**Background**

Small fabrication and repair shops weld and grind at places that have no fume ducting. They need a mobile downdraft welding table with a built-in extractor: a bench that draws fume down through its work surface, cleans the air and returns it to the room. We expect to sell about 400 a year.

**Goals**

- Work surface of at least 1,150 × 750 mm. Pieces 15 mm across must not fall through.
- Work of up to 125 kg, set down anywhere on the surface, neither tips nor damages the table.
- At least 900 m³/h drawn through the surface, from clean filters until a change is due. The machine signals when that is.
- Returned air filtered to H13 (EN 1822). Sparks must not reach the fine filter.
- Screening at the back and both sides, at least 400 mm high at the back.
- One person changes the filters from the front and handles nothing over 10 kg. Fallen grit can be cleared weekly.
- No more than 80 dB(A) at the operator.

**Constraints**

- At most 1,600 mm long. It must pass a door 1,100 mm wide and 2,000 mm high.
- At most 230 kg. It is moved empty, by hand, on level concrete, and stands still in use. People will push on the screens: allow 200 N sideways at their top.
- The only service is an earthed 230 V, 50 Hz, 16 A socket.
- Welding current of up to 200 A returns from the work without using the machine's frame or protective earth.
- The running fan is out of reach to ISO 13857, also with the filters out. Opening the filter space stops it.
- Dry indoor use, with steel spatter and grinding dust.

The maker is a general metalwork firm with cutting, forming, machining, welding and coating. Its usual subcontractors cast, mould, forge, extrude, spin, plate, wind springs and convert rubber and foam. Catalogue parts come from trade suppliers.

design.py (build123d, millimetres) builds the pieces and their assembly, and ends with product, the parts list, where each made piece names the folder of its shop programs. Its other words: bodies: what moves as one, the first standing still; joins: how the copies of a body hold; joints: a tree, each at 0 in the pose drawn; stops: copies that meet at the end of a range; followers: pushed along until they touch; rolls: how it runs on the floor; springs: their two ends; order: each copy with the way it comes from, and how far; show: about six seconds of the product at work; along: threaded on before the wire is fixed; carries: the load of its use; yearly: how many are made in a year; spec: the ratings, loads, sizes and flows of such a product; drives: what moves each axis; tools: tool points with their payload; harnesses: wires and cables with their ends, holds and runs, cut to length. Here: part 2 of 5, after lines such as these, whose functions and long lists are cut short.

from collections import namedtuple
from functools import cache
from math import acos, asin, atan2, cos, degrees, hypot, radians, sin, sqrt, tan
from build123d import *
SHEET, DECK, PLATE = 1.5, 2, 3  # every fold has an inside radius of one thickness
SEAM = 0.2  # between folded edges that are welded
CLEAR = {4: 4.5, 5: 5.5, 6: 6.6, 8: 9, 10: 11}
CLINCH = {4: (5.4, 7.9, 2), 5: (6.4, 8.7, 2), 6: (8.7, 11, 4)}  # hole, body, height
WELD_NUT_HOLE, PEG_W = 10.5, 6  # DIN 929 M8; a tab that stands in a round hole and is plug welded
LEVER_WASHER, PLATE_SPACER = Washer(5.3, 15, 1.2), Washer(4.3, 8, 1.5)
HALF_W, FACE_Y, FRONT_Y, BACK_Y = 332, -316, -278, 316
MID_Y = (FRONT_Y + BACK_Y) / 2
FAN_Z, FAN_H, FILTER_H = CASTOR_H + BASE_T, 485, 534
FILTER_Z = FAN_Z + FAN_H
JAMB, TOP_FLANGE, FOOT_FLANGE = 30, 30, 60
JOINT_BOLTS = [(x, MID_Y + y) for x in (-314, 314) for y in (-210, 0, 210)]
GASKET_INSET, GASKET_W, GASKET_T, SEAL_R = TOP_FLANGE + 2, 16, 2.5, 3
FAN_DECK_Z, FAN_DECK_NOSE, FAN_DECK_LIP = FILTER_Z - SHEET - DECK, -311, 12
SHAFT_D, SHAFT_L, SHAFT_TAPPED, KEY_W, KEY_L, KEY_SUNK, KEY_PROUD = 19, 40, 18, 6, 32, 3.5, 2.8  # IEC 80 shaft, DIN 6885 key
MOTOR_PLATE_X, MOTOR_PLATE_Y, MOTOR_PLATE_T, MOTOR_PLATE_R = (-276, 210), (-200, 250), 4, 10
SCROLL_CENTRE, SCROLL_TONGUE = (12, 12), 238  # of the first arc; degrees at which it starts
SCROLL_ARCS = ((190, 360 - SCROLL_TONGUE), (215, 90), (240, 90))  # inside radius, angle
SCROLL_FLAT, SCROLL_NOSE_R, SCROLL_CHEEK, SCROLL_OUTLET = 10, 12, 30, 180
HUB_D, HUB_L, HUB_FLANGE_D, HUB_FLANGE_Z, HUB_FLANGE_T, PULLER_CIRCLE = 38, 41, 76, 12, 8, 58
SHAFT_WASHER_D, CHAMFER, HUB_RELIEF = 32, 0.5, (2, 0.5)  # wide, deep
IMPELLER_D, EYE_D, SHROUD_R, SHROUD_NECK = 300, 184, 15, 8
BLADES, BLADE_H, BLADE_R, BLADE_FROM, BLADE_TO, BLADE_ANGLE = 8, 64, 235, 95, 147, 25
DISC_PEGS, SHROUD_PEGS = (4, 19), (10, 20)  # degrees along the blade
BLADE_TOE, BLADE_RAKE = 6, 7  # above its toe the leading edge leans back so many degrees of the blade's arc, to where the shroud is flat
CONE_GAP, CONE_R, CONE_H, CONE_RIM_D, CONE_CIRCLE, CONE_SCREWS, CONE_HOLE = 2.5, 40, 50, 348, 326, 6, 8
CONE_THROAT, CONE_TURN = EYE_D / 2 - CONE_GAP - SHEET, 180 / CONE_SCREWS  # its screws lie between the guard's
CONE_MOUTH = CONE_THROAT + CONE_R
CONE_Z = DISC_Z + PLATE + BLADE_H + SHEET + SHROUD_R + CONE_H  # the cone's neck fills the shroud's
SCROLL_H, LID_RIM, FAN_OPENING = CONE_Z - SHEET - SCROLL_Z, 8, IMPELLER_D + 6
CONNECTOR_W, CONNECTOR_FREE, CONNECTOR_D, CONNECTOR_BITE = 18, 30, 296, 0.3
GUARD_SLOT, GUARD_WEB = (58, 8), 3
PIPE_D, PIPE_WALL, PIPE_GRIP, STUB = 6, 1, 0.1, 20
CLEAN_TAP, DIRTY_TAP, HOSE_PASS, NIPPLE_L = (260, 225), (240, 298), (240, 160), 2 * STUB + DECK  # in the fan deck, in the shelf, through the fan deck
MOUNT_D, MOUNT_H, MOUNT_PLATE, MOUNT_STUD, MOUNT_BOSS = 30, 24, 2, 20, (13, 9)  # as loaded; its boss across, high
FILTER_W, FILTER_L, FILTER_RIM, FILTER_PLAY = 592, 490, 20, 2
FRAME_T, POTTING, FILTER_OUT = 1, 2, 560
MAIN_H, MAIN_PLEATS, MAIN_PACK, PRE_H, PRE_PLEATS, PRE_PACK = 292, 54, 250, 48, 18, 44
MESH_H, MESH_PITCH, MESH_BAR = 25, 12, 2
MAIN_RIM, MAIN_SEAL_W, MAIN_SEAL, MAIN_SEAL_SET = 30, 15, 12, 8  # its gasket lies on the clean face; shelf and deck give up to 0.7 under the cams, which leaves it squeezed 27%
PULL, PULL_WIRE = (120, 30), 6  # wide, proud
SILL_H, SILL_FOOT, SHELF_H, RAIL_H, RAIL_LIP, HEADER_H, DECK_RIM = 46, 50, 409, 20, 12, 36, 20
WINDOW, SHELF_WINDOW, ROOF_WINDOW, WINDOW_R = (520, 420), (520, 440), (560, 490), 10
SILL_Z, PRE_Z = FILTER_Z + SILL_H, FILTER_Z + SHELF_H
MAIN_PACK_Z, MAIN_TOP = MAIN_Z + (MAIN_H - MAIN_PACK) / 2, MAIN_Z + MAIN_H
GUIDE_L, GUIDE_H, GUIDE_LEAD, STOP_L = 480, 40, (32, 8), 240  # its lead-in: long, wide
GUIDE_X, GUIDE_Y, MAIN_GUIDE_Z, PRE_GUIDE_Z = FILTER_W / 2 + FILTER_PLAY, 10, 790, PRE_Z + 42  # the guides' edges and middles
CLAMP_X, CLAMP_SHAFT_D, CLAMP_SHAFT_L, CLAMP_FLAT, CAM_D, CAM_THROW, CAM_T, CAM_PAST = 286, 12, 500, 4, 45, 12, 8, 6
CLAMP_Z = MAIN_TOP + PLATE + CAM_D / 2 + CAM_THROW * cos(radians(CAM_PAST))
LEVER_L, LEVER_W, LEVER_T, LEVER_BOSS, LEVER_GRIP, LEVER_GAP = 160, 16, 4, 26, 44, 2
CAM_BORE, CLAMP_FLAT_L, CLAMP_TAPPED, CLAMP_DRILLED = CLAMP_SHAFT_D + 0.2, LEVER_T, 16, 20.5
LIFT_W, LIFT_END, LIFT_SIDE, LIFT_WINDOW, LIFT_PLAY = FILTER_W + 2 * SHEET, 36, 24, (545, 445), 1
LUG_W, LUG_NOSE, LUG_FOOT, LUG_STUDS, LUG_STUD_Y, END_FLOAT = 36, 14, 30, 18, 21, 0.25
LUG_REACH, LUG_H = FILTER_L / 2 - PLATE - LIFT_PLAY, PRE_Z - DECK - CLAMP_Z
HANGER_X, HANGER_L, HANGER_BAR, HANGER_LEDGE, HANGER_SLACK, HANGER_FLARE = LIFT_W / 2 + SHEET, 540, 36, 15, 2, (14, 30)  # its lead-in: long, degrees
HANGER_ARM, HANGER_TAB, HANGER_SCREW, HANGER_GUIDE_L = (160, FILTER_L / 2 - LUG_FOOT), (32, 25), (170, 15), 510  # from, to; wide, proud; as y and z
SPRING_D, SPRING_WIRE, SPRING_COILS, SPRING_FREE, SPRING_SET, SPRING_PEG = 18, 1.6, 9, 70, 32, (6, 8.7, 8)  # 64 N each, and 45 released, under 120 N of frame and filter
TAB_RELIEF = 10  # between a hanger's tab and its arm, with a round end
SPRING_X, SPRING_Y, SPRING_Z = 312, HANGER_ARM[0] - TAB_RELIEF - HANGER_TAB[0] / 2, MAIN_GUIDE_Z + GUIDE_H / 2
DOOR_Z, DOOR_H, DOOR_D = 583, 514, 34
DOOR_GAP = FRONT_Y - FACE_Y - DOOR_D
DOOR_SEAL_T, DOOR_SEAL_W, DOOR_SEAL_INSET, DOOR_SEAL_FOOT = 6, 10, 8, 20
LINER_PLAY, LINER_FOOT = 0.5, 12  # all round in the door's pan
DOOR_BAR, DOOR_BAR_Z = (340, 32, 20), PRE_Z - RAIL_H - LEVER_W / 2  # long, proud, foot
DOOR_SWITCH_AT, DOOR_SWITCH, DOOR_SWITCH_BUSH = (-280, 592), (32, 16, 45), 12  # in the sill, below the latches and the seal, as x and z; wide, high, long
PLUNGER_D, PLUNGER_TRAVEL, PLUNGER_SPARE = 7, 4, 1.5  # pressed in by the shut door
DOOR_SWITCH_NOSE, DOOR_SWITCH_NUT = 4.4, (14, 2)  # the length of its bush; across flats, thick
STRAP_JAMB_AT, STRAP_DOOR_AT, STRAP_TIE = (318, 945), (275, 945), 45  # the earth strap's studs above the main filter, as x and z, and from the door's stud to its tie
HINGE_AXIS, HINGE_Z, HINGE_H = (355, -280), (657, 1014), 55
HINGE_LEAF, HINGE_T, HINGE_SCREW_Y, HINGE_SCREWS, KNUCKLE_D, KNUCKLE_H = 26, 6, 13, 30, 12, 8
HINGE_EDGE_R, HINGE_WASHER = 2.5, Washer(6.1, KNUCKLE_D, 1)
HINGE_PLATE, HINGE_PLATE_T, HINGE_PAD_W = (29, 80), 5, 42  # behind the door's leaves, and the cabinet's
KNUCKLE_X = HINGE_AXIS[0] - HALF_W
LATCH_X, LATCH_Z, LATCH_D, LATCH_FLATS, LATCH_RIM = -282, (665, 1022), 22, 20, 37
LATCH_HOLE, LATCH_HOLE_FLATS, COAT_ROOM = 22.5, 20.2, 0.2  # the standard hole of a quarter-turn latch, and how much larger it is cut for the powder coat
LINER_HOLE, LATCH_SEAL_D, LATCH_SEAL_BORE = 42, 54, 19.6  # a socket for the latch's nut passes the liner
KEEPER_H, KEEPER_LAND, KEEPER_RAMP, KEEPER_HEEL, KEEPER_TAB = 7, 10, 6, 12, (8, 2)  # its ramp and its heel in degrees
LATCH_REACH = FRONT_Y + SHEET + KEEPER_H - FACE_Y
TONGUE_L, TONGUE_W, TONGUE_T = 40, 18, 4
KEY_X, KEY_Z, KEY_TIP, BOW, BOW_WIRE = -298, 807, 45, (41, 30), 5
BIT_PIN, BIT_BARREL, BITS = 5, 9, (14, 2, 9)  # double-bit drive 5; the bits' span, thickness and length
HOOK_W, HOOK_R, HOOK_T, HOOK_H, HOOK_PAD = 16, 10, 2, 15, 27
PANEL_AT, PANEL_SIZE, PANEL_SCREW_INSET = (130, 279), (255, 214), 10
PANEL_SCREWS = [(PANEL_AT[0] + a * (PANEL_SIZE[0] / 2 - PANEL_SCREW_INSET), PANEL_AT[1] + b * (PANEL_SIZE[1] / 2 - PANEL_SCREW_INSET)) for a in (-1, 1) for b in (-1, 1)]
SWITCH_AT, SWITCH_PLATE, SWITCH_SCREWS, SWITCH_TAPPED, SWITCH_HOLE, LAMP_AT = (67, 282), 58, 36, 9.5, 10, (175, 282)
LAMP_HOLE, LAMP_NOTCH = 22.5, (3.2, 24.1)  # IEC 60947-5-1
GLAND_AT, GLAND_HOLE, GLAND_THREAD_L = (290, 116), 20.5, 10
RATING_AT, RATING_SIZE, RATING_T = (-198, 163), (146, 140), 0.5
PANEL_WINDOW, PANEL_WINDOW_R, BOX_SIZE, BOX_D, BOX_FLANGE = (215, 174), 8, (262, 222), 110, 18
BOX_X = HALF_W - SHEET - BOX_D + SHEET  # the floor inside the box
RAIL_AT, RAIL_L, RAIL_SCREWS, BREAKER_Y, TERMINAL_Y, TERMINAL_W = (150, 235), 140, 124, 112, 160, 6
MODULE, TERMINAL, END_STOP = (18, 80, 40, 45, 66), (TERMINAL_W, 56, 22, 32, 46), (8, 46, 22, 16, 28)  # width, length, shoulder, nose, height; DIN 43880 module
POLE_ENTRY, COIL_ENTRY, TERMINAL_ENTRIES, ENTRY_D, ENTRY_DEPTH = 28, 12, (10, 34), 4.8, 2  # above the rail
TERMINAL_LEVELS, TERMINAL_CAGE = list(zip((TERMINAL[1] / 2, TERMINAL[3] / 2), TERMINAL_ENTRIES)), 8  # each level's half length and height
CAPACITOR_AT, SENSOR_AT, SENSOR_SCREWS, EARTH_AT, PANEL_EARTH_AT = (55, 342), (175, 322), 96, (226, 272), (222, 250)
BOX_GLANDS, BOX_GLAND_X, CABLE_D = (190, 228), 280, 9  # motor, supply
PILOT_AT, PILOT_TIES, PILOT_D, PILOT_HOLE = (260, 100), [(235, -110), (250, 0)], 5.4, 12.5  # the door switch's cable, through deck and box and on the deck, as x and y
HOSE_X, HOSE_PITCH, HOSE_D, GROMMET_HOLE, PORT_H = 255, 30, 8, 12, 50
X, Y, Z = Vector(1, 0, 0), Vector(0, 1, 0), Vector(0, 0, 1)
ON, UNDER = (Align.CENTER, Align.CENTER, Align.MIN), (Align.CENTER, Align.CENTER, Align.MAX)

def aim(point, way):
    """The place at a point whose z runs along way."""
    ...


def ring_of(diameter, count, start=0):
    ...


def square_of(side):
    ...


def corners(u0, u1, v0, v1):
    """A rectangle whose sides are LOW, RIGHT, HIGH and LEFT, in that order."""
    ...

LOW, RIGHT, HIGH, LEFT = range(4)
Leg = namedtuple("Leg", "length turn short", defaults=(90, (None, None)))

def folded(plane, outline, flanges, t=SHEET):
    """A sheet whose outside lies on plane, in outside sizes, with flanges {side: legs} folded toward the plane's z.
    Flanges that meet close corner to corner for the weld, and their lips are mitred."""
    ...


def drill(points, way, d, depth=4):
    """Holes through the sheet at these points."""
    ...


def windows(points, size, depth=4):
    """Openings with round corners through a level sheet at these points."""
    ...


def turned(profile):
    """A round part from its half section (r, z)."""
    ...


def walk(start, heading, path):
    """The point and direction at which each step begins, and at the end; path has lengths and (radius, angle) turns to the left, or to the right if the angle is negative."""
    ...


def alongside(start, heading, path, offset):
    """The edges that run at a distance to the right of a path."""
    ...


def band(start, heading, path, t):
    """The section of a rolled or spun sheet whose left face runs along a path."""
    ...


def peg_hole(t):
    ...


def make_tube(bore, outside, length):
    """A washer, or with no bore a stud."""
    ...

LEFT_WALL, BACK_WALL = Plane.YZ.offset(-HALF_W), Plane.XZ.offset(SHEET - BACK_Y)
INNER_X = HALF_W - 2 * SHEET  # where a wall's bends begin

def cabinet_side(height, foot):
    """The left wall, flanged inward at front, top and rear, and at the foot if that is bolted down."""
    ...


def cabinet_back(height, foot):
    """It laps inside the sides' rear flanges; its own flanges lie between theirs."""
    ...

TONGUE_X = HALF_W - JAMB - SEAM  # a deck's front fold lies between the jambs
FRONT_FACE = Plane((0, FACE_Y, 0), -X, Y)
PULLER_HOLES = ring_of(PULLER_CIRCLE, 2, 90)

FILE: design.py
# From the outlet's inner cheek round the tongue, along three widening arcs and out toward the front
SCROLL_PATH = [SCROLL_CHEEK, (SCROLL_NOSE_R + SHEET, SCROLL_TONGUE - 360), *[step for arc in SCROLL_ARCS for step in (SCROLL_FLAT, arc)], SCROLL_OUTLET]
SCROLL_START = Vector(SCROLL_CENTRE) + X.rotate(Axis.Z, SCROLL_TONGUE) * SCROLL_ARCS[0][0] - walk((0, 0), 90, SCROLL_PATH[:3])[-1][0]
SCROLL_PEGS = [Plane(end, way).location * Pos(-SCROLL_FLAT / 2, -SHEET / 2) for end, way in walk(SCROLL_START, 90, SCROLL_PATH)[3::2]]


def make_scroll():
    with BuildPart() as part:
        extrude(band(SCROLL_START, 90, SCROLL_PATH, SHEET), SCROLL_H)
        with Locations(*SCROLL_PEGS):
            Box(PEG_W, SHEET, MOTOR_PLATE_T - 1, align=UNDER)
            with Locations((0, 0, SCROLL_H)):
                Box(PEG_W, SHEET, SHEET, align=ON)
    return part.part


def make_scroll_lid():
    """It closes the scroll and carries the cone; the impeller passes its opening."""
    rim = alongside(SCROLL_START, 90, SCROLL_PATH, LID_RIM)
    with BuildPart() as part:
        extrude(Face(Wire([*rim, Edge.make_line(rim[-1] @ 1, rim[0] @ 0)])), SHEET, Z)
        drill([(0, 0)], Z, FAN_OPENING)
        drill(ring_of(CONE_CIRCLE, CONE_SCREWS, CONE_TURN), Z, CLINCH[6][0])
        drill([peg.position for peg in SCROLL_PEGS], Z, peg_hole(SHEET))
    return part.part


def make_flexible_connector():
    """A ring of soft foam from the guard to the cone's rim, which leaves the fan free on its mounts; drawn as fitted."""
    return make_tube(CONNECTOR_D - 2 * CONNECTOR_W, CONNECTOR_D, FAN_DECK_Z + DECK - CONE_Z - SHEET + CONNECTOR_BITE)


@cache
def make_mount_foot():
    """The lower plate of a rubber mount, tapped M8."""
    r, (boss, high) = MOUNT_D / 2, MOUNT_BOSS
    return turned([(4, 0), (r, 0), (r, MOUNT_PLATE), (boss / 2, MOUNT_PLATE), (boss / 2, high), (4, high)])


@cache
def make_mount_rubber():
    r, (boss, high), top = MOUNT_D / 2, MOUNT_BOSS, MOUNT_H - MOUNT_PLATE
    return turned([(0, high), (boss / 2, high), (boss / 2, MOUNT_PLATE), (r, MOUNT_PLATE), (r, top), (0, top)])


@cache
def make_mount_head():
    """The upper plate of a rubber mount, with its M8 stud; the plate's top is z = 0."""
    r = MOUNT_D / 2
    return turned([(0, -MOUNT_PLATE), (r, -MOUNT_PLATE), (r, 0), (4, 0), (4, MOUNT_STUD), (0, MOUNT_STUD)])


def make_impeller_hub():
    """It is welded into the disc, and the whole wheel is balanced to G6.3 on a mandrel in this bore. Two M6 holes take a puller."""
    with BuildPart() as part:
        Cylinder(HUB_D / 2, HUB_L, align=ON)
        with Locations((0, 0, HUB_FLANGE_Z)):
            Cylinder(HUB_FLANGE_D / 2, HUB_FLANGE_T, align=ON)
        chamfer([e for e in part.edges().filter_by(GeomType.CIRCLE) if e.radius > HUB_D / 2 + 1 or round(e.arc_center.Z) in (0, HUB_L)], CHAMFER)
        with Locations((0, 0, HUB_FLANGE_Z + HUB_FLANGE_T)):
            add(turned(corners(HUB_D / 2 - HUB_RELIEF[1], HUB_D / 2, 0, HUB_RELIEF[0])), mode=Mode.SUBTRACT)
        with Locations(aim((0, 0, 0), -Z)):
            CounterSinkHole(SHAFT_D / 2, SHAFT_D / 2 + CHAMFER, HUB_L, 90)  # H7, on an IEC 80 shaft
        Box(SHAFT_D / 2 + KEY_PROUD, KEY_W, HUB_L, align=(Align.MIN, Align.CENTER, Align.MIN), mode=Mode.SUBTRACT)  # DIN 6885
        drill(PULLER_HOLES, Z, 6, HUB_L)
    return part.part


def make_shaft_washer():
    with BuildPart() as part:
        Cylinder(SHAFT_WASHER_D / 2, PLATE, align=ON)
        Hole(CLEAR[6] / 2)
    return part.part


def make_impeller_disc():
    with BuildPart() as part:
        Cylinder(IMPELLER_D / 2, PLATE, align=ON)
        Hole(HUB_D / 2 + 0.1)
        drill(PULLER_HOLES, Z, CLEAR[6])
        drill(peg_rings(DISC_PEGS), Z, peg_hole(DECK))
    return part.part


def blade_arc():
    """Degrees of the blade's arc, which leaves its inner circle at BLADE_ANGLE and curves backward."""
    centre = sqrt(BLADE_R**2 + BLADE_FROM**2 - 2 * BLADE_R * BLADE_FROM * cos(radians(BLADE_ANGLE)))
    seen = lambda r: degrees(acos((centre**2 + BLADE_R**2 - r**2) / (2 * centre * BLADE_R)))
    return round(seen(BLADE_TO) - seen(BLADE_FROM))


def on_blade(along):
    """The point and direction on the blade's driving face, so many degrees from its leading edge."""
    return walk((BLADE_FROM, 0), BLADE_ANGLE - 90, [(BLADE_R, -along)])[-1]


def peg_rings(pegs):
    """The middles of these pegs of all blades."""
    return [(here + way.rotate(Axis.Z, -90) * DECK / 2).rotate(Axis.Z, 360 * k / BLADES) for here, way in map(on_blade, pegs) for k in range(BLADES)]


PEG_ARC = degrees(PEG_W / (BLADE_R - DECK / 2))
PEG_SPANS = [(along, 0.5 - PLATE, 0) for along in DISC_PEGS] + [(along, BLADE_H, BLADE_H + SHEET) for along in SHROUD_PEGS]


@cache
def make_impeller_blade():
    """Its pegs only place it. Unbroken 2 mm fillet welds along both edges carry its 850 N, at 6 N a millimetre."""
    toe, crown = on_blade(0)[0], on_blade(BLADE_RAKE)[0]
    with BuildPart() as part:
        extrude(band((BLADE_FROM, 0), BLADE_ANGLE - 90, [(BLADE_R, -blade_arc())], DECK), BLADE_H)
        split(bisect_by=Plane(toe + Z * BLADE_TOE, z_dir=(crown - toe).normalized() * (BLADE_H - BLADE_TOE) - Z * (crown - toe).length))
        for along, low, high in PEG_SPANS:
            start = along - PEG_ARC / 2
            extrude(Pos(0, 0, low) * band(on_blade(start)[0], BLADE_ANGLE - 90 - start, [(BLADE_R, -PEG_ARC)], DECK), high - low)
    return part.part


def make_impeller_shroud():
    flat = (IMPELLER_D - EYE_D) / 2 - SHEET - SHROUD_R
    with BuildPart() as part:
        revolve(Plane.XZ * band((IMPELLER_D / 2, 0), 180, [flat, (SHROUD_R + SHEET, -90), SHROUD_NECK], SHEET), Axis.Z)
        drill(peg_rings(SHROUD_PEGS), Z, peg_hole(DECK))
    return part.part


def make_inlet_cone():
    """The underside of its rim is z = 0."""
    with BuildPart() as part:
        revolve(Plane.XZ * band((CONE_RIM_D / 2, 0), 180, [CONE_RIM_D / 2 - CONE_MOUTH, (CONE_R - SHEET, 90), CONE_H - CONE_R + SHEET], SHEET), Axis.Z)
        drill(ring_of(CONE_CIRCLE, CONE_SCREWS), Z, CONE_HOLE)  # with play, to centre it in the impeller
    return part.part


def make_inlet_guard():
    """Its slots keep fingers from the impeller while the filters are out."""
    (longest, width), pitch = GUARD_SLOT, GUARD_SLOT[1] + GUARD_WEB
    rows = int(CONE_MOUTH / pitch)
    with BuildPart() as part:
        with BuildSketch():
            Circle(CONE_RIM_D / 2)
            for y in [k * pitch for k in range(-rows, rows + 1)]:
                reach = round(sqrt(CONE_MOUTH**2 - y**2))
                for start in (GUARD_WEB / 2, 1.5 * GUARD_WEB + longest):
                    length = min(longest if start < longest else reach, int(reach - start))
                    if length > 2 * width:
                        with Locations((start + length / 2, y), (-start - length / 2, y)):
                            SlotOverall(length, width, mode=Mode.SUBTRACT)
        extrude(amount=SHEET)
        drill(ring_of(CONE_CIRCLE, CONE_SCREWS), Z, CLEAR[6])
    return part.part


# ---------------------------------------------------------------- filter cabinet; heights from its foot
FRAME_HINGE_SCREWS = [(HINGE_AXIS[1] + HINGE_SCREW_Y, z + dz) for z in HINGE_Z for dz in (-HINGE_SCREWS / 2, HINGE_SCREWS / 2)]
DOOR_HINGE_SCREWS = [(HINGE_AXIS[1] - HINGE_SCREW_Y, z) for _, z in FRAME_HINGE_SCREWS]
DECK_EAR_X = TONGUE_X + DECK
LUGS = [Pos(x, MID_Y, CLAMP_Z) * Rot(0, 0, turn) * Pos(0, LUG_REACH - PLATE) * Rot(0, 180, 0) for x in (-CLAMP_X, CLAMP_X) for turn in (180, 0)]
LUG_HOLES = [(lug * Pos(x, LUG_STUD_Y)).position for lug in LUGS for x in (-LUG_STUDS / 2, LUG_STUDS / 2)]


def make_filter_side_left():
    return cabinet_side(FILTER_H, FOOT_FLANGE)


def make_filter_side_right():
    with BuildPart() as part:
        add(mirror(make_filter_side_left(), Plane.YZ, mode=Mode.PRIVATE))
        drill([(HALF_W, y, z - FILTER_Z) for y, z in FRAME_HINGE_SCREWS], X, CLEAR[5])
        drill([(STRAP_JAMB_AT[0], FRONT_Y, STRAP_JAMB_AT[1] - FILTER_Z)], Y, 5)
    return part.part


def make_filter_back():
    with BuildPart() as part:
        add(cabinet_back(FILTER_H, FOOT_FLANGE))
        with BuildSketch(BACK_WALL):  # notches for the decks' tabs, which the sides' flanges cover
            with Locations(*[(x, z - DECK / 2) for x in (-INNER_X, INNER_X) for z in (SILL_H, SHELF_H)]):
                Rectangle(2 * (INNER_X - DECK_EAR_X + SEAM), DECK + SEAM)
        extrude(amount=SHEET, mode=Mode.SUBTRACT)
    return part.part


def filter_deck(window, front, lip, lip_short=0):
    """Its top is z = 0. It is folded down and seal welded to walls and jambs, the weld filling its corner reliefs. The door seals on its front fold, which has a lip."""
    half, between, ends = HALF_W - SHEET, JAMB - SHEET + SEAM, (SEAM, 2 * DECK + SEAM)
    flanges = {LOW: [Leg(DECK_RIM, short=(between,) * 2)], RIGHT: [Leg(DECK_RIM, short=ends)], LEFT: [Leg(DECK_RIM, short=ends[::-1])],
               HIGH: [Leg(front, short=(between,) * 2), Leg(lip, short=(between + lip_short,) * 2)]}
    with BuildPart() as part:
        add(folded(Plane.XY.reverse(), corners(-half, half, 2 * SHEET - BACK_Y, -FRONT_Y), flanges, DECK))
        with BuildSketch():  # ears that close it up to the jambs, and tabs that set its height in the back
            for way in (-1, 1):
                for span in ((FRONT_Y + SHEET, FRONT_Y + 2 * DECK), (BACK_Y - 2 * SHEET - 2 * DECK, BACK_Y - SHEET - SEAM)):
                    Polygon(*corners(*sorted((way * DECK_EAR_X, way * (half - 2 * DECK))), *span), align=None)
        extrude(amount=-DECK)
        windows([(0, MID_Y)], window)
        drill([DIRTY_TAP], Z, PIPE_D + SEAM)
    return part.part


def make_shelf():
    """The prefilter lies on it and the clamps hang under it; its lip stops the released levers"""
    with BuildPart() as part:
        add(filter_deck(SHELF_WINDOW, RAIL_H, RAIL_LIP))
        drill([(p.X, p.Y) for p in LUG_HOLES], Z, 6)
    return part.part


def make_sealing_deck():
    """The main filter's clean face seals on it, and it alone parts fume from cleaned air. Its front fold is the cabinet's sill"""
    short = FOOT_FLANGE - JAMB
    with BuildPart() as part:
        add(filter_deck(WINDOW, SILL_H, SILL_FOOT, short))
        with BuildSketch(Plane((0, FRONT_Y, -SILL_H), -X, Y)):  # ears that stand on the side walls' feet
            for way in (-1, 1):
                Polygon(*corners(*sorted((way * (TONGUE_X - short + DECK), way * TONGUE_X)), SHEET, 2 * DECK), align=None)
        extrude(amount=DECK)
        drill([(DOOR_SWITCH_AT[0], FRONT_Y, DOOR_SWITCH_AT[1] - SILL_Z)], Y, DOOR_SWITCH_BUSH + 0.4)
    return part.part


def make_roof():
    """Its top is z = 0; its front fold is the door's header"""
    between = (INNER_X - TONGUE_X,) * 2
    with BuildPart() as part:
        add(folded(Plane.XY.reverse(), corners(-INNER_X, INNER_X, 3 * SHEET - BACK_Y, -FRONT_Y), {HIGH: [Leg(HEADER_H, short=between)]}))
        windows([(0, MID_Y)], ROOF_WINDOW)
        drill(JOINT_BOLTS, Z, WELD_NUT_HOLE)
    return part.part


def fence(length, reach):
    """A channel that is spot welded by its web, y = 0, to a wall; a filter runs along its edges"""
    return folded(Plane.XZ, corners(-length / 2, length / 2, -GUIDE_H / 2, GUIDE_H / 2), {LOW: [Leg(reach)], HIGH: [Leg(reach)]})


@cache
def make_filter_guide():
    """Its edges begin behind the jamb, and lead prefilter and mesh to the middle."""
    reach, (long, wide) = HALF_W - SHEET - GUIDE_X, GUIDE_LEAD
    with BuildPart() as part:
        add(fence(GUIDE_L, reach))
        with BuildSketch():
            with Locations((-GUIDE_L / 2, -reach)):
                Polygon((0, 0), (long, 0), (0, wide), align=None)
        extrude(amount=GUIDE_H, both=True, mode=Mode.SUBTRACT)
    return part.part


@cache
def make_hanger_guide():
    """It keeps a hanger under the main filter, and two springs stand on it."""
    with BuildPart() as part:
        add(fence(HANGER_GUIDE_L, HALF_W - SHEET - HANGER_X - LIFT_PLAY))
        drill([(x, SPRING_X - HALF_W + SHEET, GUIDE_H / 2) for x in (-SPRING_Y, SPRING_Y)], Z, SPRING_PEG[1])
    return part.part


@cache
def make_filter_stop():
    return fence(STOP_L, BACK_Y - 2 * SHEET - MID_Y - FILTER_L / 2)


@cache
def filter_rim(height, rim, inset=0):
    with BuildPart() as part:
        Box(FILTER_W - 2 * inset, FILTER_L - 2 * inset, height, align=ON)
        Box(FILTER_W - 2 * rim, FILTER_L - 2 * rim, height, align=ON, mode=Mode.SUBTRACT)
    return part.part


@cache
def make_filter_frame(height, rim=FILTER_RIM):
    """A galvanised channel frame with a bow to pull it by"""
    half, face, front = PULL[0] / 2, -FILTER_L / 2, -FILTER_L / 2 - PULL[1]
    with BuildPart() as part:
        with BuildLine(Plane.XY.offset(height / 2)) as bow:
            FilletPolyline((-half, face + 1), (-half, front), (half, front), (half, face + 1), radius=2 * PULL_WIRE)
        with BuildSketch(Plane(bow.line @ 0, z_dir=bow.line % 0)):
            Circle(PULL_WIRE / 2)
        sweep()
        add(filter_rim(height, rim))
        with Locations((0, 0, height / 2)):
            Box(FILTER_W - 2 * FRAME_T, FILTER_L - 2 * FRAME_T, height - 2 * FRAME_T, mode=Mode.SUBTRACT)
    return part.part


def make_filter_potting():
    """The resin that seals the main filter's paper into its frame"""
    with BuildPart() as part:
        with BuildSketch():
            Rectangle(FILTER_W - 2 * FRAME_T, FILTER_L - 2 * FRAME_T)
            Rectangle(FILTER_W - 2 * (FRAME_T + POTTING), FILTER_L - 2 * (FRAME_T + POTTING), mode=Mode.SUBTRACT)
        extrude(amount=MAIN_PACK)
    return part.part


def make_pleats(count, height, inset):
    """Filter paper, folded across the frame's width"""
    width, paper = FILTER_W - 2 * inset, 1
    crests = [(width * (k / (2 * count) - 0.5), (height - paper) * (k % 2)) for k in range(2 * count + 1)]
    rise = paper * height * count / width
    with BuildPart() as part:
        with BuildSketch(Plane.XZ):
            Polygon(*[(x, z * (1 - rise / height)) for x, z in crests], *[(x, z * (1 - rise / height) + rise) for x, z in crests[::-1]], align=None)
        extrude(amount=FILTER_L / 2 - inset, both=True)
    return part.part


def make_filter_seal():
    """Drawn free; the cams squeeze it by a third between frame and deck. It leaves the frame's edge bare, to slide on"""
    with BuildPart() as part:
        add(filter_rim(MAIN_SEAL, MAIN_RIM, MAIN_RIM - MAIN_SEAL_W))
    return part.part


def make_spark_mesh():
    """Knitted steel between grids, in a frame"""
    with BuildPart() as part:
        add(make_filter_frame(MESH_H))
        with Locations((0, 0, MESH_H - 2 * MESH_BAR)):
            with GridLocations(MESH_PITCH, 0, (FILTER_W - 2 * FILTER_RIM) // MESH_PITCH, 1):
                Box(MESH_BAR, FILTER_L, MESH_BAR)
        with Locations((0, 0, 2 * MESH_BAR)):
            with GridLocations(0, MESH_PITCH, 1, (FILTER_L - 2 * FILTER_RIM) // MESH_PITCH):
                Box(FILTER_W, MESH_BAR, MESH_BAR)
    return part.part


# ---------------------------------------------------------------- filter clamps, about their shafts
def lever_meets(along, aside):
    """Degrees by which a lever stands off a line when its edge lies on a point so far along and beside that line."""
    return degrees(atan2(aside, along) + asin(LEVER_W / 2 / hypot(along, aside)))


LEVER_LEAN = lever_meets(CLAMP_Z - SPRING_Z + SHEET, CLAMP_X - HANGER_X - LIFT_PLAY)  # pulled down, on the hanger's guide
CLAMP_SWING = 90 - LEVER_LEAN - lever_meets(LEVER_L - LEVER_T, CLAMP_Z - PRE_Z + RAIL_H)  # until its grip lies under the shelf's lip
LIFT = CAM_THROW * (cos(radians(CAM_PAST)) - cos(radians(CLAMP_SWING - CAM_PAST)))


@cache
def make_clamp_shaft():
    """Its front end, z = 0, has a flat for the lever and an M5 thread."""
    with BuildPart() as part:
        Cylinder(CLAMP_SHAFT_D / 2, CLAMP_SHAFT_L, align=ON)
        with Locations((0, CLAMP_FLAT)):
            Box(CLAMP_SHAFT_D, CLAMP_SHAFT_D, CLAMP_FLAT_L, align=(Align.CENTER, Align.MIN, Align.MIN), mode=Mode.SUBTRACT)
        add(turned([(0, 0), (2.5, 0), (2.5, CLAMP_TAPPED), (2.1, CLAMP_TAPPED), (2.1, CLAMP_DRILLED - 1.3), (0, CLAMP_DRILLED)]), mode=Mode.SUBTRACT)
    return part.part


@cache
def make_clamp_cam():
    with BuildPart() as part:
        with BuildSketch(Plane.XZ):
            with Locations((0, CAM_THROW)):
                Circle(CAM_D / 2)
            Circle(CAM_BORE / 2, mode=Mode.SUBTRACT)
        extrude(amount=CAM_T / 2, both=True)
    return part.part


@cache
def make_clamp_lever():
    """Pulled down, it bars the filter's way and lies on the hanger's guide, with the cams past dead centre. Its back is y = 0."""
    with BuildPart() as part:
        add(folded(Plane.XZ, corners(-LEVER_W / 2, LEVER_W / 2, 0, LEVER_L), {HIGH: [Leg(LEVER_GRIP)]}, LEVER_T))
        with BuildSketch(Plane.XZ):
            Circle(LEVER_BOSS / 2)
        extrude(amount=LEVER_T)
        with BuildSketch(Plane.XZ):
            Circle(CLAMP_SHAFT_D / 2 + 0.1)
            with Locations((0, CLAMP_FLAT + 0.1)):
                Rectangle(LEVER_W, LEVER_W, align=(Align.CENTER, Align.MIN), mode=Mode.SUBTRACT)
        extrude(amount=LEVER_T, mode=Mode.SUBTRACT)
    return part.part


HANGER_SCREWS = [(y, HANGER_SCREW[1]) for y in (-HANGER_SCREW[0], HANGER_SCREW[0])]


def make_lifting_frame():
    """Its underside, z = 0, presses on the filter's rim. The springs hold it up against the four cams, with its end folds between the shafts and outside the lugs."""
    side, end = [Leg(LIFT_SIDE, short=(LUG_FOOT,) * 2)], [Leg(LIFT_END, short=((LIFT_W + CLAMP_SHAFT_D + LIFT_PLAY) / 2 - CLAMP_X,) * 2)]
    with BuildPart() as part:
        add(folded(Plane.XY, corners(-LIFT_W / 2, LIFT_W / 2, -FILTER_L / 2, FILTER_L / 2), {LOW: end, RIGHT: side, HIGH: end, LEFT: side}, PLATE))
        windows([(0, 0)], LIFT_WINDOW)
        drill([(x, *p) for x in (-LIFT_W / 2, LIFT_W / 2) for p in HANGER_SCREWS], X, CLEAR[5])
    return part.part


@cache
def make_filter_hanger():
    """The main filter slides on its ledge. Its two arms are screwed to the lifting frame, z = 0, and each has a tab for a spring. Its back is x = 0."""
    foot, seat = -MAIN_H - HANGER_SLACK - SHEET, SPRING_Z + SPRING_SET - MAIN_TOP
    (wide, proud), (long, angle), relief = HANGER_TAB, HANGER_FLARE, (3 * SHEET, 0)
    with BuildPart() as part:
        with BuildSketch(Plane.YZ):
            Polygon(*corners(*HANGER_ARM, foot + HANGER_BAR, LIFT_SIDE), align=None)
            Polygon(*corners(SPRING_Y - wide / 2, HANGER_ARM[0], seat + 3 * SHEET, LIFT_SIDE), align=None)
            with Locations((HANGER_ARM[0] - TAB_RELIEF / 2, seat + 3 * SHEET)):
                Circle(TAB_RELIEF / 2, mode=Mode.SUBTRACT)
        extrude(amount=SHEET)
        add(folded(Plane.YZ, corners(SPRING_Y - wide / 2, SPRING_Y + wide / 2, seat, 0), {LOW: [Leg(proud, -90)]}))
        mirror(about=Plane.XZ)
        add(folded(Plane.YZ, corners(-HANGER_L / 2, HANGER_L / 2, foot, foot + HANGER_BAR), {LOW: [Leg(HANGER_LEDGE, short=(2 * SHEET,) * 2)], RIGHT: [Leg(long, -angle, relief)], LEFT: [Leg(long, -angle, relief[::-1])]}))
        drill([(0, *p) for p in HANGER_SCREWS], X, CLINCH[5][0])
        drill([(HANGER_X - SPRING_X, y, seat) for y in (-SPRING_Y, SPRING_Y)], Z, SPRING_PEG[1])
    return part.part


@cache
def make_lifting_spring():
    with BuildPart() as part:
        Cylinder(SPRING_D / 2, SPRING_SET, align=ON)
        Hole(SPRING_D / 2 - SPRING_WIRE)
    return part.part


@cache
def make_clamp_lug():
    with BuildPart() as part:
        add(folded(Plane((0, 0, 0), -X, Y), corners(-LUG_W / 2, LUG_W / 2, -LUG_H, LUG_NOSE), {LOW: [Leg(LUG_FOOT)]}, PLATE))
        drill([(0, 0, 0)], Y, CLAMP_SHAFT_D + 0.3)
        drill([(x, LUG_STUD_Y, -LUG_H) for x in (-LUG_STUDS / 2, LUG_STUDS / 2)], Z, CLEAR[6])
    return part.part


# ---------------------------------------------------------------- door; heights from its lower edge
DOOR_INSIDE = Plane.XZ.offset(-FACE_Y - DOOR_D)
LATCH_HOLES = [(LATCH_X, z - DOOR_Z) for z in LATCH_Z]


def make_door():
    with BuildPart() as part:
        add(folded(FRONT_FACE, corners(-HALF_W, HALF_W, 0, DOOR_H), {side: [Leg(DOOR_D)] for side in range(4)}))
        with BuildSketch(Plane.XZ.offset(-FACE_Y)):  # quarter-turn latch: 22.5, 20.2 across flats, once coated
            with Locations(*LATCH_HOLES):
                Circle((LATCH_HOLE + COAT_ROOM) / 2)
            with Locations((LATCH_X, DOOR_H / 2)):
                Rectangle(LATCH_HOLE_FLATS + COAT_ROOM, DOOR_H, mode=Mode.INTERSECT)
        extrude(amount=-SHEET, mode=Mode.SUBTRACT)
        drill([(HALF_W, y, z - DOOR_Z) for y, z in DOOR_HINGE_SCREWS], X, CLEAR[5])
    return part.part


def make_door_liner():
    """The inner skin, which carries the seal. It drops into the pan with play, and its two feet lie on the outer skin and set its depth"""
    edge, fold = SHEET + LINER_PLAY, [Leg(DOOR_D - SHEET), Leg(LINER_FOOT, short=(SHEET,) * 2)]
    with BuildPart() as part:
        add(folded(DOOR_INSIDE, corners(edge - HALF_W, HALF_W - edge, edge, DOOR_H - edge), {LOW: fold, HIGH: fold}))
        drill([(x, FACE_Y + DOOR_D, z) for x, z in LATCH_HOLES], Y, LINER_HOLE)
        drill([(STRAP_DOOR_AT[0], FACE_Y + DOOR_D, STRAP_DOOR_AT[1] - DOOR_Z)], Y, 5)
    return part.part


def make_door_bar():
    """An angle on the liner, y = 0. It strikes a released lever, so that the door can't shut nor the fan start with the filter loose"""
    long, proud, foot = DOOR_BAR
    with BuildPart() as part:
        add(folded(Plane.XY, corners(-long / 2, long / 2, 0, proud), {LOW: [Leg(foot)]}))
    return part.part

SEAL_EDGE, SEAL_BAR = DOOR_SEAL_INSET + DOOR_SEAL_W, PRE_Z - DOOR_Z - DECK - RAIL_H / 2
SEAL_OUTLINE = corners(DOOR_SEAL_INSET - HALF_W, HALF_W - DOOR_SEAL_INSET, DOOR_SEAL_FOOT, DOOR_H - DOOR_SEAL_INSET)
SEAL_WINDOWS = [corners(SEAL_EDGE - HALF_W, HALF_W - SEAL_EDGE, *span) for span in ((DOOR_SEAL_FOOT + DOOR_SEAL_W, SEAL_BAR - DOOR_SEAL_W / 2), (SEAL_BAR + DOOR_SEAL_W / 2, DOOR_H - SEAL_EDGE))]


def make_door_seal():
    """A frame that keeps room air out, with a bar on the shelf's rail that leads the fume through the prefilter; squeezed by a third with 230 N"""
    with BuildPart() as part:
        with BuildSketch(DOOR_INSIDE) as seal:
            Polygon(*SEAL_OUTLINE, align=None)
            for window in SEAL_WINDOWS:
                Polygon(*window, align=None, mode=Mode.SUBTRACT)
            fillet(seal.vertices(), SEAL_R)
        extrude(amount=-DOOR_SEAL_T)
    return part.part


@cache
def make_latch_seal():
    """It is stretched over a latch and closes the liner round it, so that no air passes the prefilter through the hollow door"""
    with BuildPart() as part:
        Cylinder(LATCH_SEAL_D / 2, GASKET_T, align=ON)
        Hole(LATCH_SEAL_BORE / 2)
    return part.part


@cache
def make_hinge_leaf(side):
    """About the pin. side is -1 for the door's leaf, with the middle knuckle, and 1 for the cabinet's, with the end knuckles and the pin."""
    r, middle, face = KNUCKLE_D / 2, HINGE_H - 2 * KNUCKLE_H, HINGE_T - KNUCKLE_X
    section = [(-KNUCKLE_X, 2), (0, 2), (0, r), (face, r), (face, HINGE_LEAF), (-KNUCKLE_X, HINGE_LEAF)]
    with BuildPart() as part:
        with BuildSketch() as plan:
            Polygon(*[(x, side * y) for x, y in section][::side], align=None)
            fillet(plan.vertices().sort_by_distance((face, side * HINGE_LEAF))[0], HINGE_EDGE_R)
            Circle(r)
        extrude(amount=HINGE_H / 2, both=True)
        if side > 0:
            Cylinder(r + 0.3, middle, mode=Mode.SUBTRACT)
            Cylinder(3, HINGE_H)
        else:
            with Locations(*[aim(way * (middle / 2 - HINGE_WASHER.t - 0.1), way) for way in (Z, -Z)]):
                Cylinder(r + 0.3, HINGE_H, align=ON, mode=Mode.SUBTRACT)
            Hole(3.05)
        with Locations(*[aim((face, side * HINGE_SCREW_Y, z), X) for z in (-HINGE_SCREWS / 2, HINGE_SCREWS / 2)]):
            CounterSinkHole(CLEAR[5] / 2, 5.6, HINGE_T, 90)
    return part.part


HINGE_PLATE_HOLES = [(HINGE_AXIS[1] - HINGE_SCREW_Y, z) for z in (-HINGE_SCREWS / 2, HINGE_SCREWS / 2)]
HINGE_PAD_HOLES = [(HINGE_AXIS[1] + HINGE_SCREW_Y, z) for _, z in HINGE_PLATE_HOLES]
HINGE_PAD_SHORT, HINGE_PAD_LONG = HINGE_Z[1] - PRE_Z, HINGE_Z[0] - SILL_Z  # from the hinge's middle to its ends
INSIDE_RIGHT = Plane.YZ.offset(HALF_W - SHEET).reverse()


@cache
def make_hinge_plate():
    """It lies in the door's edge between the skins, and is tapped M5; the hinge's middle is z = 0"""
    with BuildPart() as part:
        with BuildSketch(INSIDE_RIGHT) as plan:
            with Locations((FACE_Y + DOOR_D - SHEET - LINER_PLAY, 0)):
                Rectangle(*HINGE_PLATE, align=(Align.MAX, Align.CENTER))
            fillet(plan.vertices(), 3)
        extrude(amount=HINGE_PLATE_T)
        drill([(HALF_W - SHEET, y, z) for y, z in HINGE_PLATE_HOLES], X, 5, HINGE_PLATE_T)
    return part.part


@cache
def make_hinge_pad():
    """It lies on the side wall, and is tapped M5; the hinge's middle is z = 0. The upper one is welded to the shelf, the lower, turned over, to the sealing deck"""
    with BuildPart() as part:
        with BuildSketch(INSIDE_RIGHT) as plan:
            with Locations((FRONT_Y + 2 * SHEET, 0)):
                Polygon(*corners(0, HINGE_PAD_W, -HINGE_PAD_LONG, HINGE_PAD_SHORT), align=None)
            fillet(plan.vertices(), 3)
        extrude(amount=HINGE_PLATE_T)
        drill([(HALF_W - SHEET, y, z) for y, z in HINGE_PAD_HOLES], X, 5, HINGE_PLATE_T)
    return part.part


@cache
def make_latch_keeper():
    """A bridge behind the jamb, on whose ramp the tongue draws the door in. Its land is y = 0 and its free edge z = 0"""
    ramp, heel = ([(KEEPER_H - 2 * PLATE + PLATE * cos(radians(slope))) / sin(radians(slope)), (2 * PLATE, -slope)] for slope in (KEEPER_RAMP, KEEPER_HEEL))
    foot, width = -walk((0, 0), KEEPER_HEEL, [*heel, KEEPER_LAND / 2])[-1][0], JAMB - SHEET - KEEPER_TAB[1]
    with BuildPart() as part:
        extrude(band(foot, KEEPER_HEEL, [*heel, KEEPER_LAND, *ramp[::-1]], PLATE), width)
        with Locations((0, -PLATE / 2, width)):  # it is welded to the wall here
            Box(KEEPER_TAB[0], PLATE, KEEPER_TAB[1], align=ON)
    return part.part


def latch_stop(start, sweep, inner):
    """A sector behind the latch's housing."""
    section = Plane.XZ * Face(Wire.make_polygon(corners(inner, 10, LATCH_REACH - 3.5, LATCH_REACH - 0.5)))
    return Solid.revolve(section, sweep, Axis.Z).rotate(Axis.Z, start)


@cache
def make_latch_housing():
    """The door's face is z = 0, and z runs into the cabinet."""
    rim, r, end = LATCH_RIM / 2, LATCH_D / 2, LATCH_REACH - 3.5
    with BuildPart() as part:
        add(turned([(9, -6), (rim - 5, -6), (rim - 1.5, -4.5), (rim, -2), (rim, 0), (r, 0), (r, end), (6.05, end), (6.05, 10), (9, 10)]))
        with GridLocations(LATCH_FLATS + 4, 0, 2, 1):
            Box(4, 2 * r, end, align=ON, mode=Mode.SUBTRACT)
        add(latch_stop(120, 210, 7.3))
    return part.part


@cache
def make_latch_spindle():
    end = LATCH_REACH - 3.5
    with BuildPart() as part:
        add(turned([(0, 6), (8.8, 6), (8.8, 10), (6, 10), (6, end), (7, end), (7, LATCH_REACH), (0, LATCH_REACH)]))
        with BuildSketch(Plane.XY.offset(6)):  # double-bit drive 5
            Circle(8.8)
            Circle(BIT_BARREL / 2 + 0.2, mode=Mode.SUBTRACT)
            Rectangle(BITS[0] + 0.4, BITS[1] + 0.4, mode=Mode.SUBTRACT)
            Circle(BIT_PIN / 2)
        extrude(amount=-BITS[2])
        add(latch_stop(-30, 60, 6.5))
        with Locations((0, 0, LATCH_REACH)):
            Box(8, 8, TONGUE_T - 0.2, align=ON)
            Hole(3, 10)
    return part.part


@cache
def make_latch_tongue():
    """Its edges are bevelled, to ride up the keeper"""
    with BuildPart() as part:
        with BuildSketch():
            SlotCenterPoint(((TONGUE_L - TONGUE_W / 2) / 2, 0), (0, 0), TONGUE_W)
            Rectangle(8.1, 8.1, mode=Mode.SUBTRACT)
        extrude(amount=TONGUE_T)
        with BuildSketch(Plane.YZ.offset(13)):
            Polygon((4, 0), (TONGUE_W / 2, 0), (TONGUE_W / 2, TONGUE_T / 2), align=None)
            mirror(about=Plane.YZ)
        extrude(amount=TONGUE_L, mode=Mode.SUBTRACT)
    return part.part


def make_dust_cap():
    """It hangs open by its strap, from a ring round the latch."""
    cap = (10, -26)
    with BuildPart() as part:
        with BuildSketch():
            Circle(LATCH_RIM / 2 + 1.5)
            SlotCenterPoint((cap[0] / 2, cap[1] / 2), (0, 0), 27)
            Circle(LATCH_RIM / 2 - 0.4, mode=Mode.SUBTRACT)  # stretched on
        extrude(amount=-1.5)
        with Locations(Vector(cap).normalized() * (LATCH_RIM / 2 + 14.5)):
            add(turned([(0, 0), (0, -3), (7, -3), (7, -8), (9, -8), (9, -4), (13, -4), (14, -2), (14, 0)]))
    return part.part


PLUNGER_COLLAR = (10, 2, 12)  # across, thick, and how far behind the sill it lies with the door shut


def make_door_switch():
    """The sill's back is z = 0, and z runs into the cabinet"""
    (w, h, long), (collar, thick, at), r = DOOR_SWITCH, PLUNGER_COLLAR, PLUNGER_D / 2 + 0.05
    nose, front, back = -DOOR_SWITCH_NOSE, at - PLUNGER_TRAVEL, at + thick + PLUNGER_SPARE
    with BuildPart() as part:
        with BuildSketch():
            RectangleRounded(w, h, 2)
        extrude(amount=long)
        Cylinder(DOOR_SWITCH_BUSH / 2, -nose, align=UNDER)
        add(turned([(0, nose), (r, nose), (r, front), (collar / 2 + 0.2, front), (collar / 2 + 0.2, back), (0, back)]), mode=Mode.SUBTRACT)
    return part.part


def make_door_plunger():
    """Pressed in by the door, against the switch's own spring"""
    (collar, thick, at), r, tip = PLUNGER_COLLAR, PLUNGER_D / 2, -DECK - DOOR_GAP
    return turned([(0, tip), (r - 1, tip), (r, tip + 1), (r, at), (collar / 2, at), (collar / 2, at + thick), (0, at + thick)])


KEY_STANDOFF = HOOK_R + HOOK_T / 2
HOOK_Z = round((BOW[1] / 2 - BOW_WIRE) * sqrt(1 - (HOOK_W / (BOW[0] - 2 * BOW_WIRE)) ** 2), 2) - HOOK_T - 0.1  # the hook's underside, above the bow's middle


def make_key():
    """The bow's middle is the origin."""
    neck, r = BOW_WIRE / 2 - BOW[1] / 2, BIT_BARREL / 2
    with BuildPart() as part:
        with BuildSketch(Plane.XZ):
            Ellipse(BOW[0] / 2, BOW[1] / 2)
            Ellipse(BOW[0] / 2 - BOW_WIRE, BOW[1] / 2 - BOW_WIRE, mode=Mode.SUBTRACT)
        extrude(amount=BOW_WIRE / 2, both=True)
        fillet(part.edges().filter_by(GeomType.ELLIPSE), 1.5)
        with BuildSketch(Plane.XZ):  # shoulders
            Polygon((-BIT_BARREL, neck + 1), (0, neck - BIT_BARREL - 3), (BIT_BARREL, neck + 1), (0, neck), align=None)
        extrude(amount=BOW_WIRE / 2 - 1, both=True)
        add(turned([(0, neck - 1), (0, -KEY_TIP), (r, -KEY_TIP), (r, neck - 7), (2, neck - 1)]))
        with Locations(aim((0, 0, -KEY_TIP), -Z)):
            Box(*BITS, align=UNDER)
            Hole(BIT_PIN / 2 + 0.1, BITS[2] + 1)
    return part.part


def make_key_holder():
    """An adhesive clip; the door's face is y = 0."""
    with BuildPart() as part:
        with BuildSketch(Plane.YZ):
            with Locations((-KEY_STANDOFF, HOOK_Z + HOOK_R)):
                Circle(HOOK_R)
                Circle(HOOK_R - HOOK_T, mode=Mode.SUBTRACT)
            with Locations((-KEY_STANDOFF, HOOK_Z + HOOK_H)):
                Rectangle(2 * HOOK_R, HOOK_R, align=(Align.CENTER, Align.MIN), mode=Mode.SUBTRACT)
        extrude(amount=HOOK_W / 2, both=True)
        with Locations((0, -HOOK_T / 2, HOOK_Z)):
            Box(HOOK_PAD, HOOK_T, HOOK_PAD, align=ON)
    return part.part


# ---------------------------------------------------------------- controls
HOSE_Y = [SENSOR_AT[0] - HOSE_PITCH / 2, SENSOR_AT[0] + HOSE_PITCH / 2]
BOX_LOW, BOX_HIGH = PANEL_AT[1] - BOX_SIZE[1] / 2, PANEL_AT[1] + BOX_SIZE[1] / 2
BOX_SCREWS = [(y + dy, z) for (y, z), pitch in ((RAIL_AT, RAIL_SCREWS), (SENSOR_AT, SENSOR_SCREWS)) for dy in (-pitch / 2, pitch / 2)]
DIN_H, EAR_T = 7.5, 3


def on_panel(at):
    return (at[0] - PANEL_AT[0], at[1] - PANEL_AT[1])


def make_control_plate():
    with BuildPart() as part:
        with BuildSketch():
            RectangleRounded(*PANEL_SIZE, 4)
            with Locations(on_panel(LAMP_AT)):  # IEC 60947-5-1, with its notch
                Circle(LAMP_HOLE / 2, mode=Mode.SUBTRACT)
                Rectangle(LAMP_NOTCH[0], LAMP_NOTCH[1] - LAMP_HOLE / 2, align=(Align.CENTER, Align.MIN), mode=Mode.SUBTRACT)
        extrude(amount=DECK)
        drill([on_panel(p) for p in PANEL_SCREWS], Z, CLEAR[4])
        drill([on_panel(SWITCH_AT)], Z, SWITCH_HOLE)
        drill([Vector(on_panel(SWITCH_AT)) + p for p in square_of(SWITCH_SCREWS)], Z, CLEAR[4])
    return part.part


PANEL_GASKET = [side - 4 for side in PANEL_SIZE]


def make_plate_gasket():
    """The spacers in its holes stop it at three fifths of its thickness"""
    with BuildPart() as part:
        with BuildSketch():
            RectangleRounded(*PANEL_GASKET, SEAL_R)
            RectangleRounded(*PANEL_WINDOW, PANEL_WINDOW_R, mode=Mode.SUBTRACT)
        extrude(amount=GASKET_T)
        drill([on_panel(p) for p in PANEL_SCREWS], Z, PLATE_SPACER.d)
    return part.part


def make_rating_plate():
    with BuildPart() as part:
        with BuildSketch():
            RectangleRounded(*RATING_SIZE, 3)
        extrude(amount=RATING_T)
    return part.part


def make_control_box():
    """Its floor's outside is z = 0. Its corners are welded shut, and its flanges are spot welded to the wall"""
    w, h = BOX_SIZE
    depth = lambda x: x - BOX_X + SHEET
    with BuildPart() as part:
        add(folded(Plane.XY, corners(-w / 2, w / 2, -h / 2, h / 2), {side: [Leg(BOX_D), Leg(BOX_FLANGE, -90)] for side in range(4)}))
        drill([on_panel(p) for p in BOX_SCREWS], Z, CLINCH[4][0])
        drill([on_panel(CAPACITOR_AT)], Z, CLEAR[8])
        drill([on_panel(EARTH_AT)], Z, 5)
        drill([(y - PANEL_AT[0], -h / 2, depth(BOX_GLAND_X)) for y in BOX_GLANDS], Y, GLAND_HOLE)
        drill([(y - PANEL_AT[0], h / 2, depth(HOSE_X)) for y in HOSE_Y], Y, GROMMET_HOLE)
        drill([(PILOT_AT[1] - PANEL_AT[0], h / 2, depth(PILOT_AT[0]))], Y, PILOT_HOLE)
    return part.part


def make_switch_plate():
    with BuildPart() as part:
        with BuildSketch():
            RectangleRounded(SWITCH_PLATE, SWITCH_PLATE, 6)
        extrude(amount=10)
        add(turned([(0, 10), (28, 10), (27.5, 21), (0, 21)]))
        Hole(3.1)
        drill(square_of(SWITCH_SCREWS), Z, 4, SWITCH_TAPPED)
        with PolarLocations(28, 3, 150):  # for padlocks
            with Locations(Pos(0, 0, 15.5) * Rot(0, 90, 0)):
                Hole(3.5, 6)
    return part.part


def make_switch_knob():
    with BuildPart() as part:
        add(turned([(0, -20), (3, -20), (3, 21), (25, 21), (25, 25), (23, 27), (0, 27)]))
        with BuildSketch(Plane.XY.offset(27)):
            SlotOverall(46, 13)
        extrude(amount=16, taper=4)
        fillet(part.faces().sort_by(Axis.Z)[-1].edges(), 2.5)
    return part.part


def make_switch_body():
    """The panel's back is z = 0"""
    with BuildPart() as part:
        Box(48, 48, 4, align=UNDER)
        Cylinder(19, 30, align=UNDER)
        with Locations((0, 0, -26)):
            Box(26, 50, 28, align=UNDER)
        Hole(3.05, 20)
        drill(square_of(SWITCH_SCREWS), Z, CLEAR[4])
    return part.part


def make_lamp():
    with BuildPart() as part:
        add(turned([(0, -45), (10, -45), (10, -18), (11, -18), (11, 0), (15.5, 0), (15.5, 5), (15, 5), (14.5, 23), (0, 23)]))
        fillet(part.faces().sort_by(Axis.Z)[-1].edges(), 3)
        Box(LAMP_NOTCH[0] - 0.4, LAMP_NOTCH[1] - LAMP_HOLE / 2 - 0.3, DECK - 0.4, align=(Align.CENTER, Align.MIN, Align.MAX))  # its lug lies in the notch
    return part.part


@cache
def make_gland(thread, flats, height, cable):
    """Done up on its cable; its shoulder is z = 0."""
    r, cap, neck = thread / 2, flats / 2 - 0.5, round(0.35 * height)
    with BuildPart() as part:
        add(turned([(0, -GLAND_THREAD_L), (r, -GLAND_THREAD_L), (r, neck), (cap, neck), (cap, height - 3), (cap - 2.5, height), (0, height)]))
        for low, high in ((0, neck - 4), (neck, height - 6)):
            with BuildSketch(Plane.XY.offset(low)):
                RegularPolygon(flats / 2, 6, major_radius=False, rotation=30)
            extrude(amount=high - low)
        Hole(cable / 2)
    return part.part


@cache
def make_grommet(sheet):
    bore, groove, lip = HOSE_D / 2, GROMMET_HOLE / 2, 1.5
    return turned([(bore, -lip), (groove + lip, -lip), (groove + lip, 0), (groove, 0), (groove, sheet), (groove + lip, sheet), (groove + lip, sheet + lip), (bore, sheet + lip)])


def make_mounting_rail():
    """EN 60715, 35 x 7.5"""
    half = [(13.5, 0), (13.5, DIN_H - 1), (17.5, DIN_H - 1), (17.5, DIN_H), (12.5, DIN_H), (12.5, 1)]
    with BuildPart() as part:
        with BuildSketch(Plane.YZ):
            Polygon(*half, *[(-y, z) for y, z in half[::-1]], align=None)
        extrude(amount=RAIL_L / 2, both=True)
        drill([(-RAIL_SCREWS / 2, 0), (RAIL_SCREWS / 2, 0)], Z, CLEAR[4])
    return part.part


def rail_device(width, length, shoulder, nose, height):
    """A housing whose foot clips on the rail; the rail's face is z = 0."""
    half = [(17.5, 0), (17.5, -1), (16.9, -1), (18, -3), (length / 2, -3), (length / 2, shoulder), (nose / 2, shoulder), (nose / 2, height)]
    with BuildPart() as part:
        with BuildSketch(Plane.YZ):
            Polygon(*half, *[(-y, z) for y, z in half[::-1]], align=None)
        extrude(amount=width / 2, both=True)
        drill([(0, way * (length + nose) / 4, shoulder) for way in (-1, 1)], Z, min(width - 2, 7), 4)  # clamp screws
    return part.part


@cache
def make_end_stop():
    return rail_device(*END_STOP)


def make_breaker():
    with BuildPart() as part:
        add(rail_device(*MODULE))
        drill([(0, way * MODULE[1] / 2, POLE_ENTRY) for way in (-1, 1)], Y, ENTRY_D + 2, ENTRY_DEPTH)
        with Locations(Pos(0, 4, MODULE[-1] - 2) * Rot(-30, 0, 0)):  # toggle, on
            Box(10, 4, 11, align=ON)
    return part.part


def make_contactor():
    """One pole and the coil, each from top to bottom"""
    with BuildPart() as part:
        add(rail_device(*MODULE))
        for z, d in ((POLE_ENTRY, ENTRY_D + 2), (COIL_ENTRY, ENTRY_D)):
            drill([(0, way * MODULE[1] / 2, z) for way in (-1, 1)], Y, d, ENTRY_DEPTH)
        with Locations((0, 8, MODULE[-1])):  # window of its indicator
            Box(8, 5, 2, mode=Mode.SUBTRACT)
    return part.part


@cache
def make_terminal_bar(earthed=False):
    """Two levels, each a bar with a clamp cage at either end, and the bridge between them; an earth terminal's foot also grips the rail"""
    low, high = (z - TERMINAL_CAGE / 2 for z in TERMINAL_ENTRIES)
    with BuildPart() as part:
        with BuildSketch(Plane.YZ):
            Polygon(*corners(0, 1.5, low, high + 3), align=None)
            for half, z in TERMINAL_LEVELS:
                end, foot = half - ENTRY_DEPTH, z - TERMINAL_CAGE / 2
                Polygon(*corners(0, end, foot, foot + 3), align=None)
                Polygon(*corners(end - TERMINAL_CAGE, end, foot, foot + TERMINAL_CAGE), align=None)
            if earthed:
                Polygon(*corners(13, 17, 0, low), align=None)
            mirror(about=Plane.YZ)
        extrude(amount=TERMINAL_W / 2 - 1.5, both=True)
    return part.part
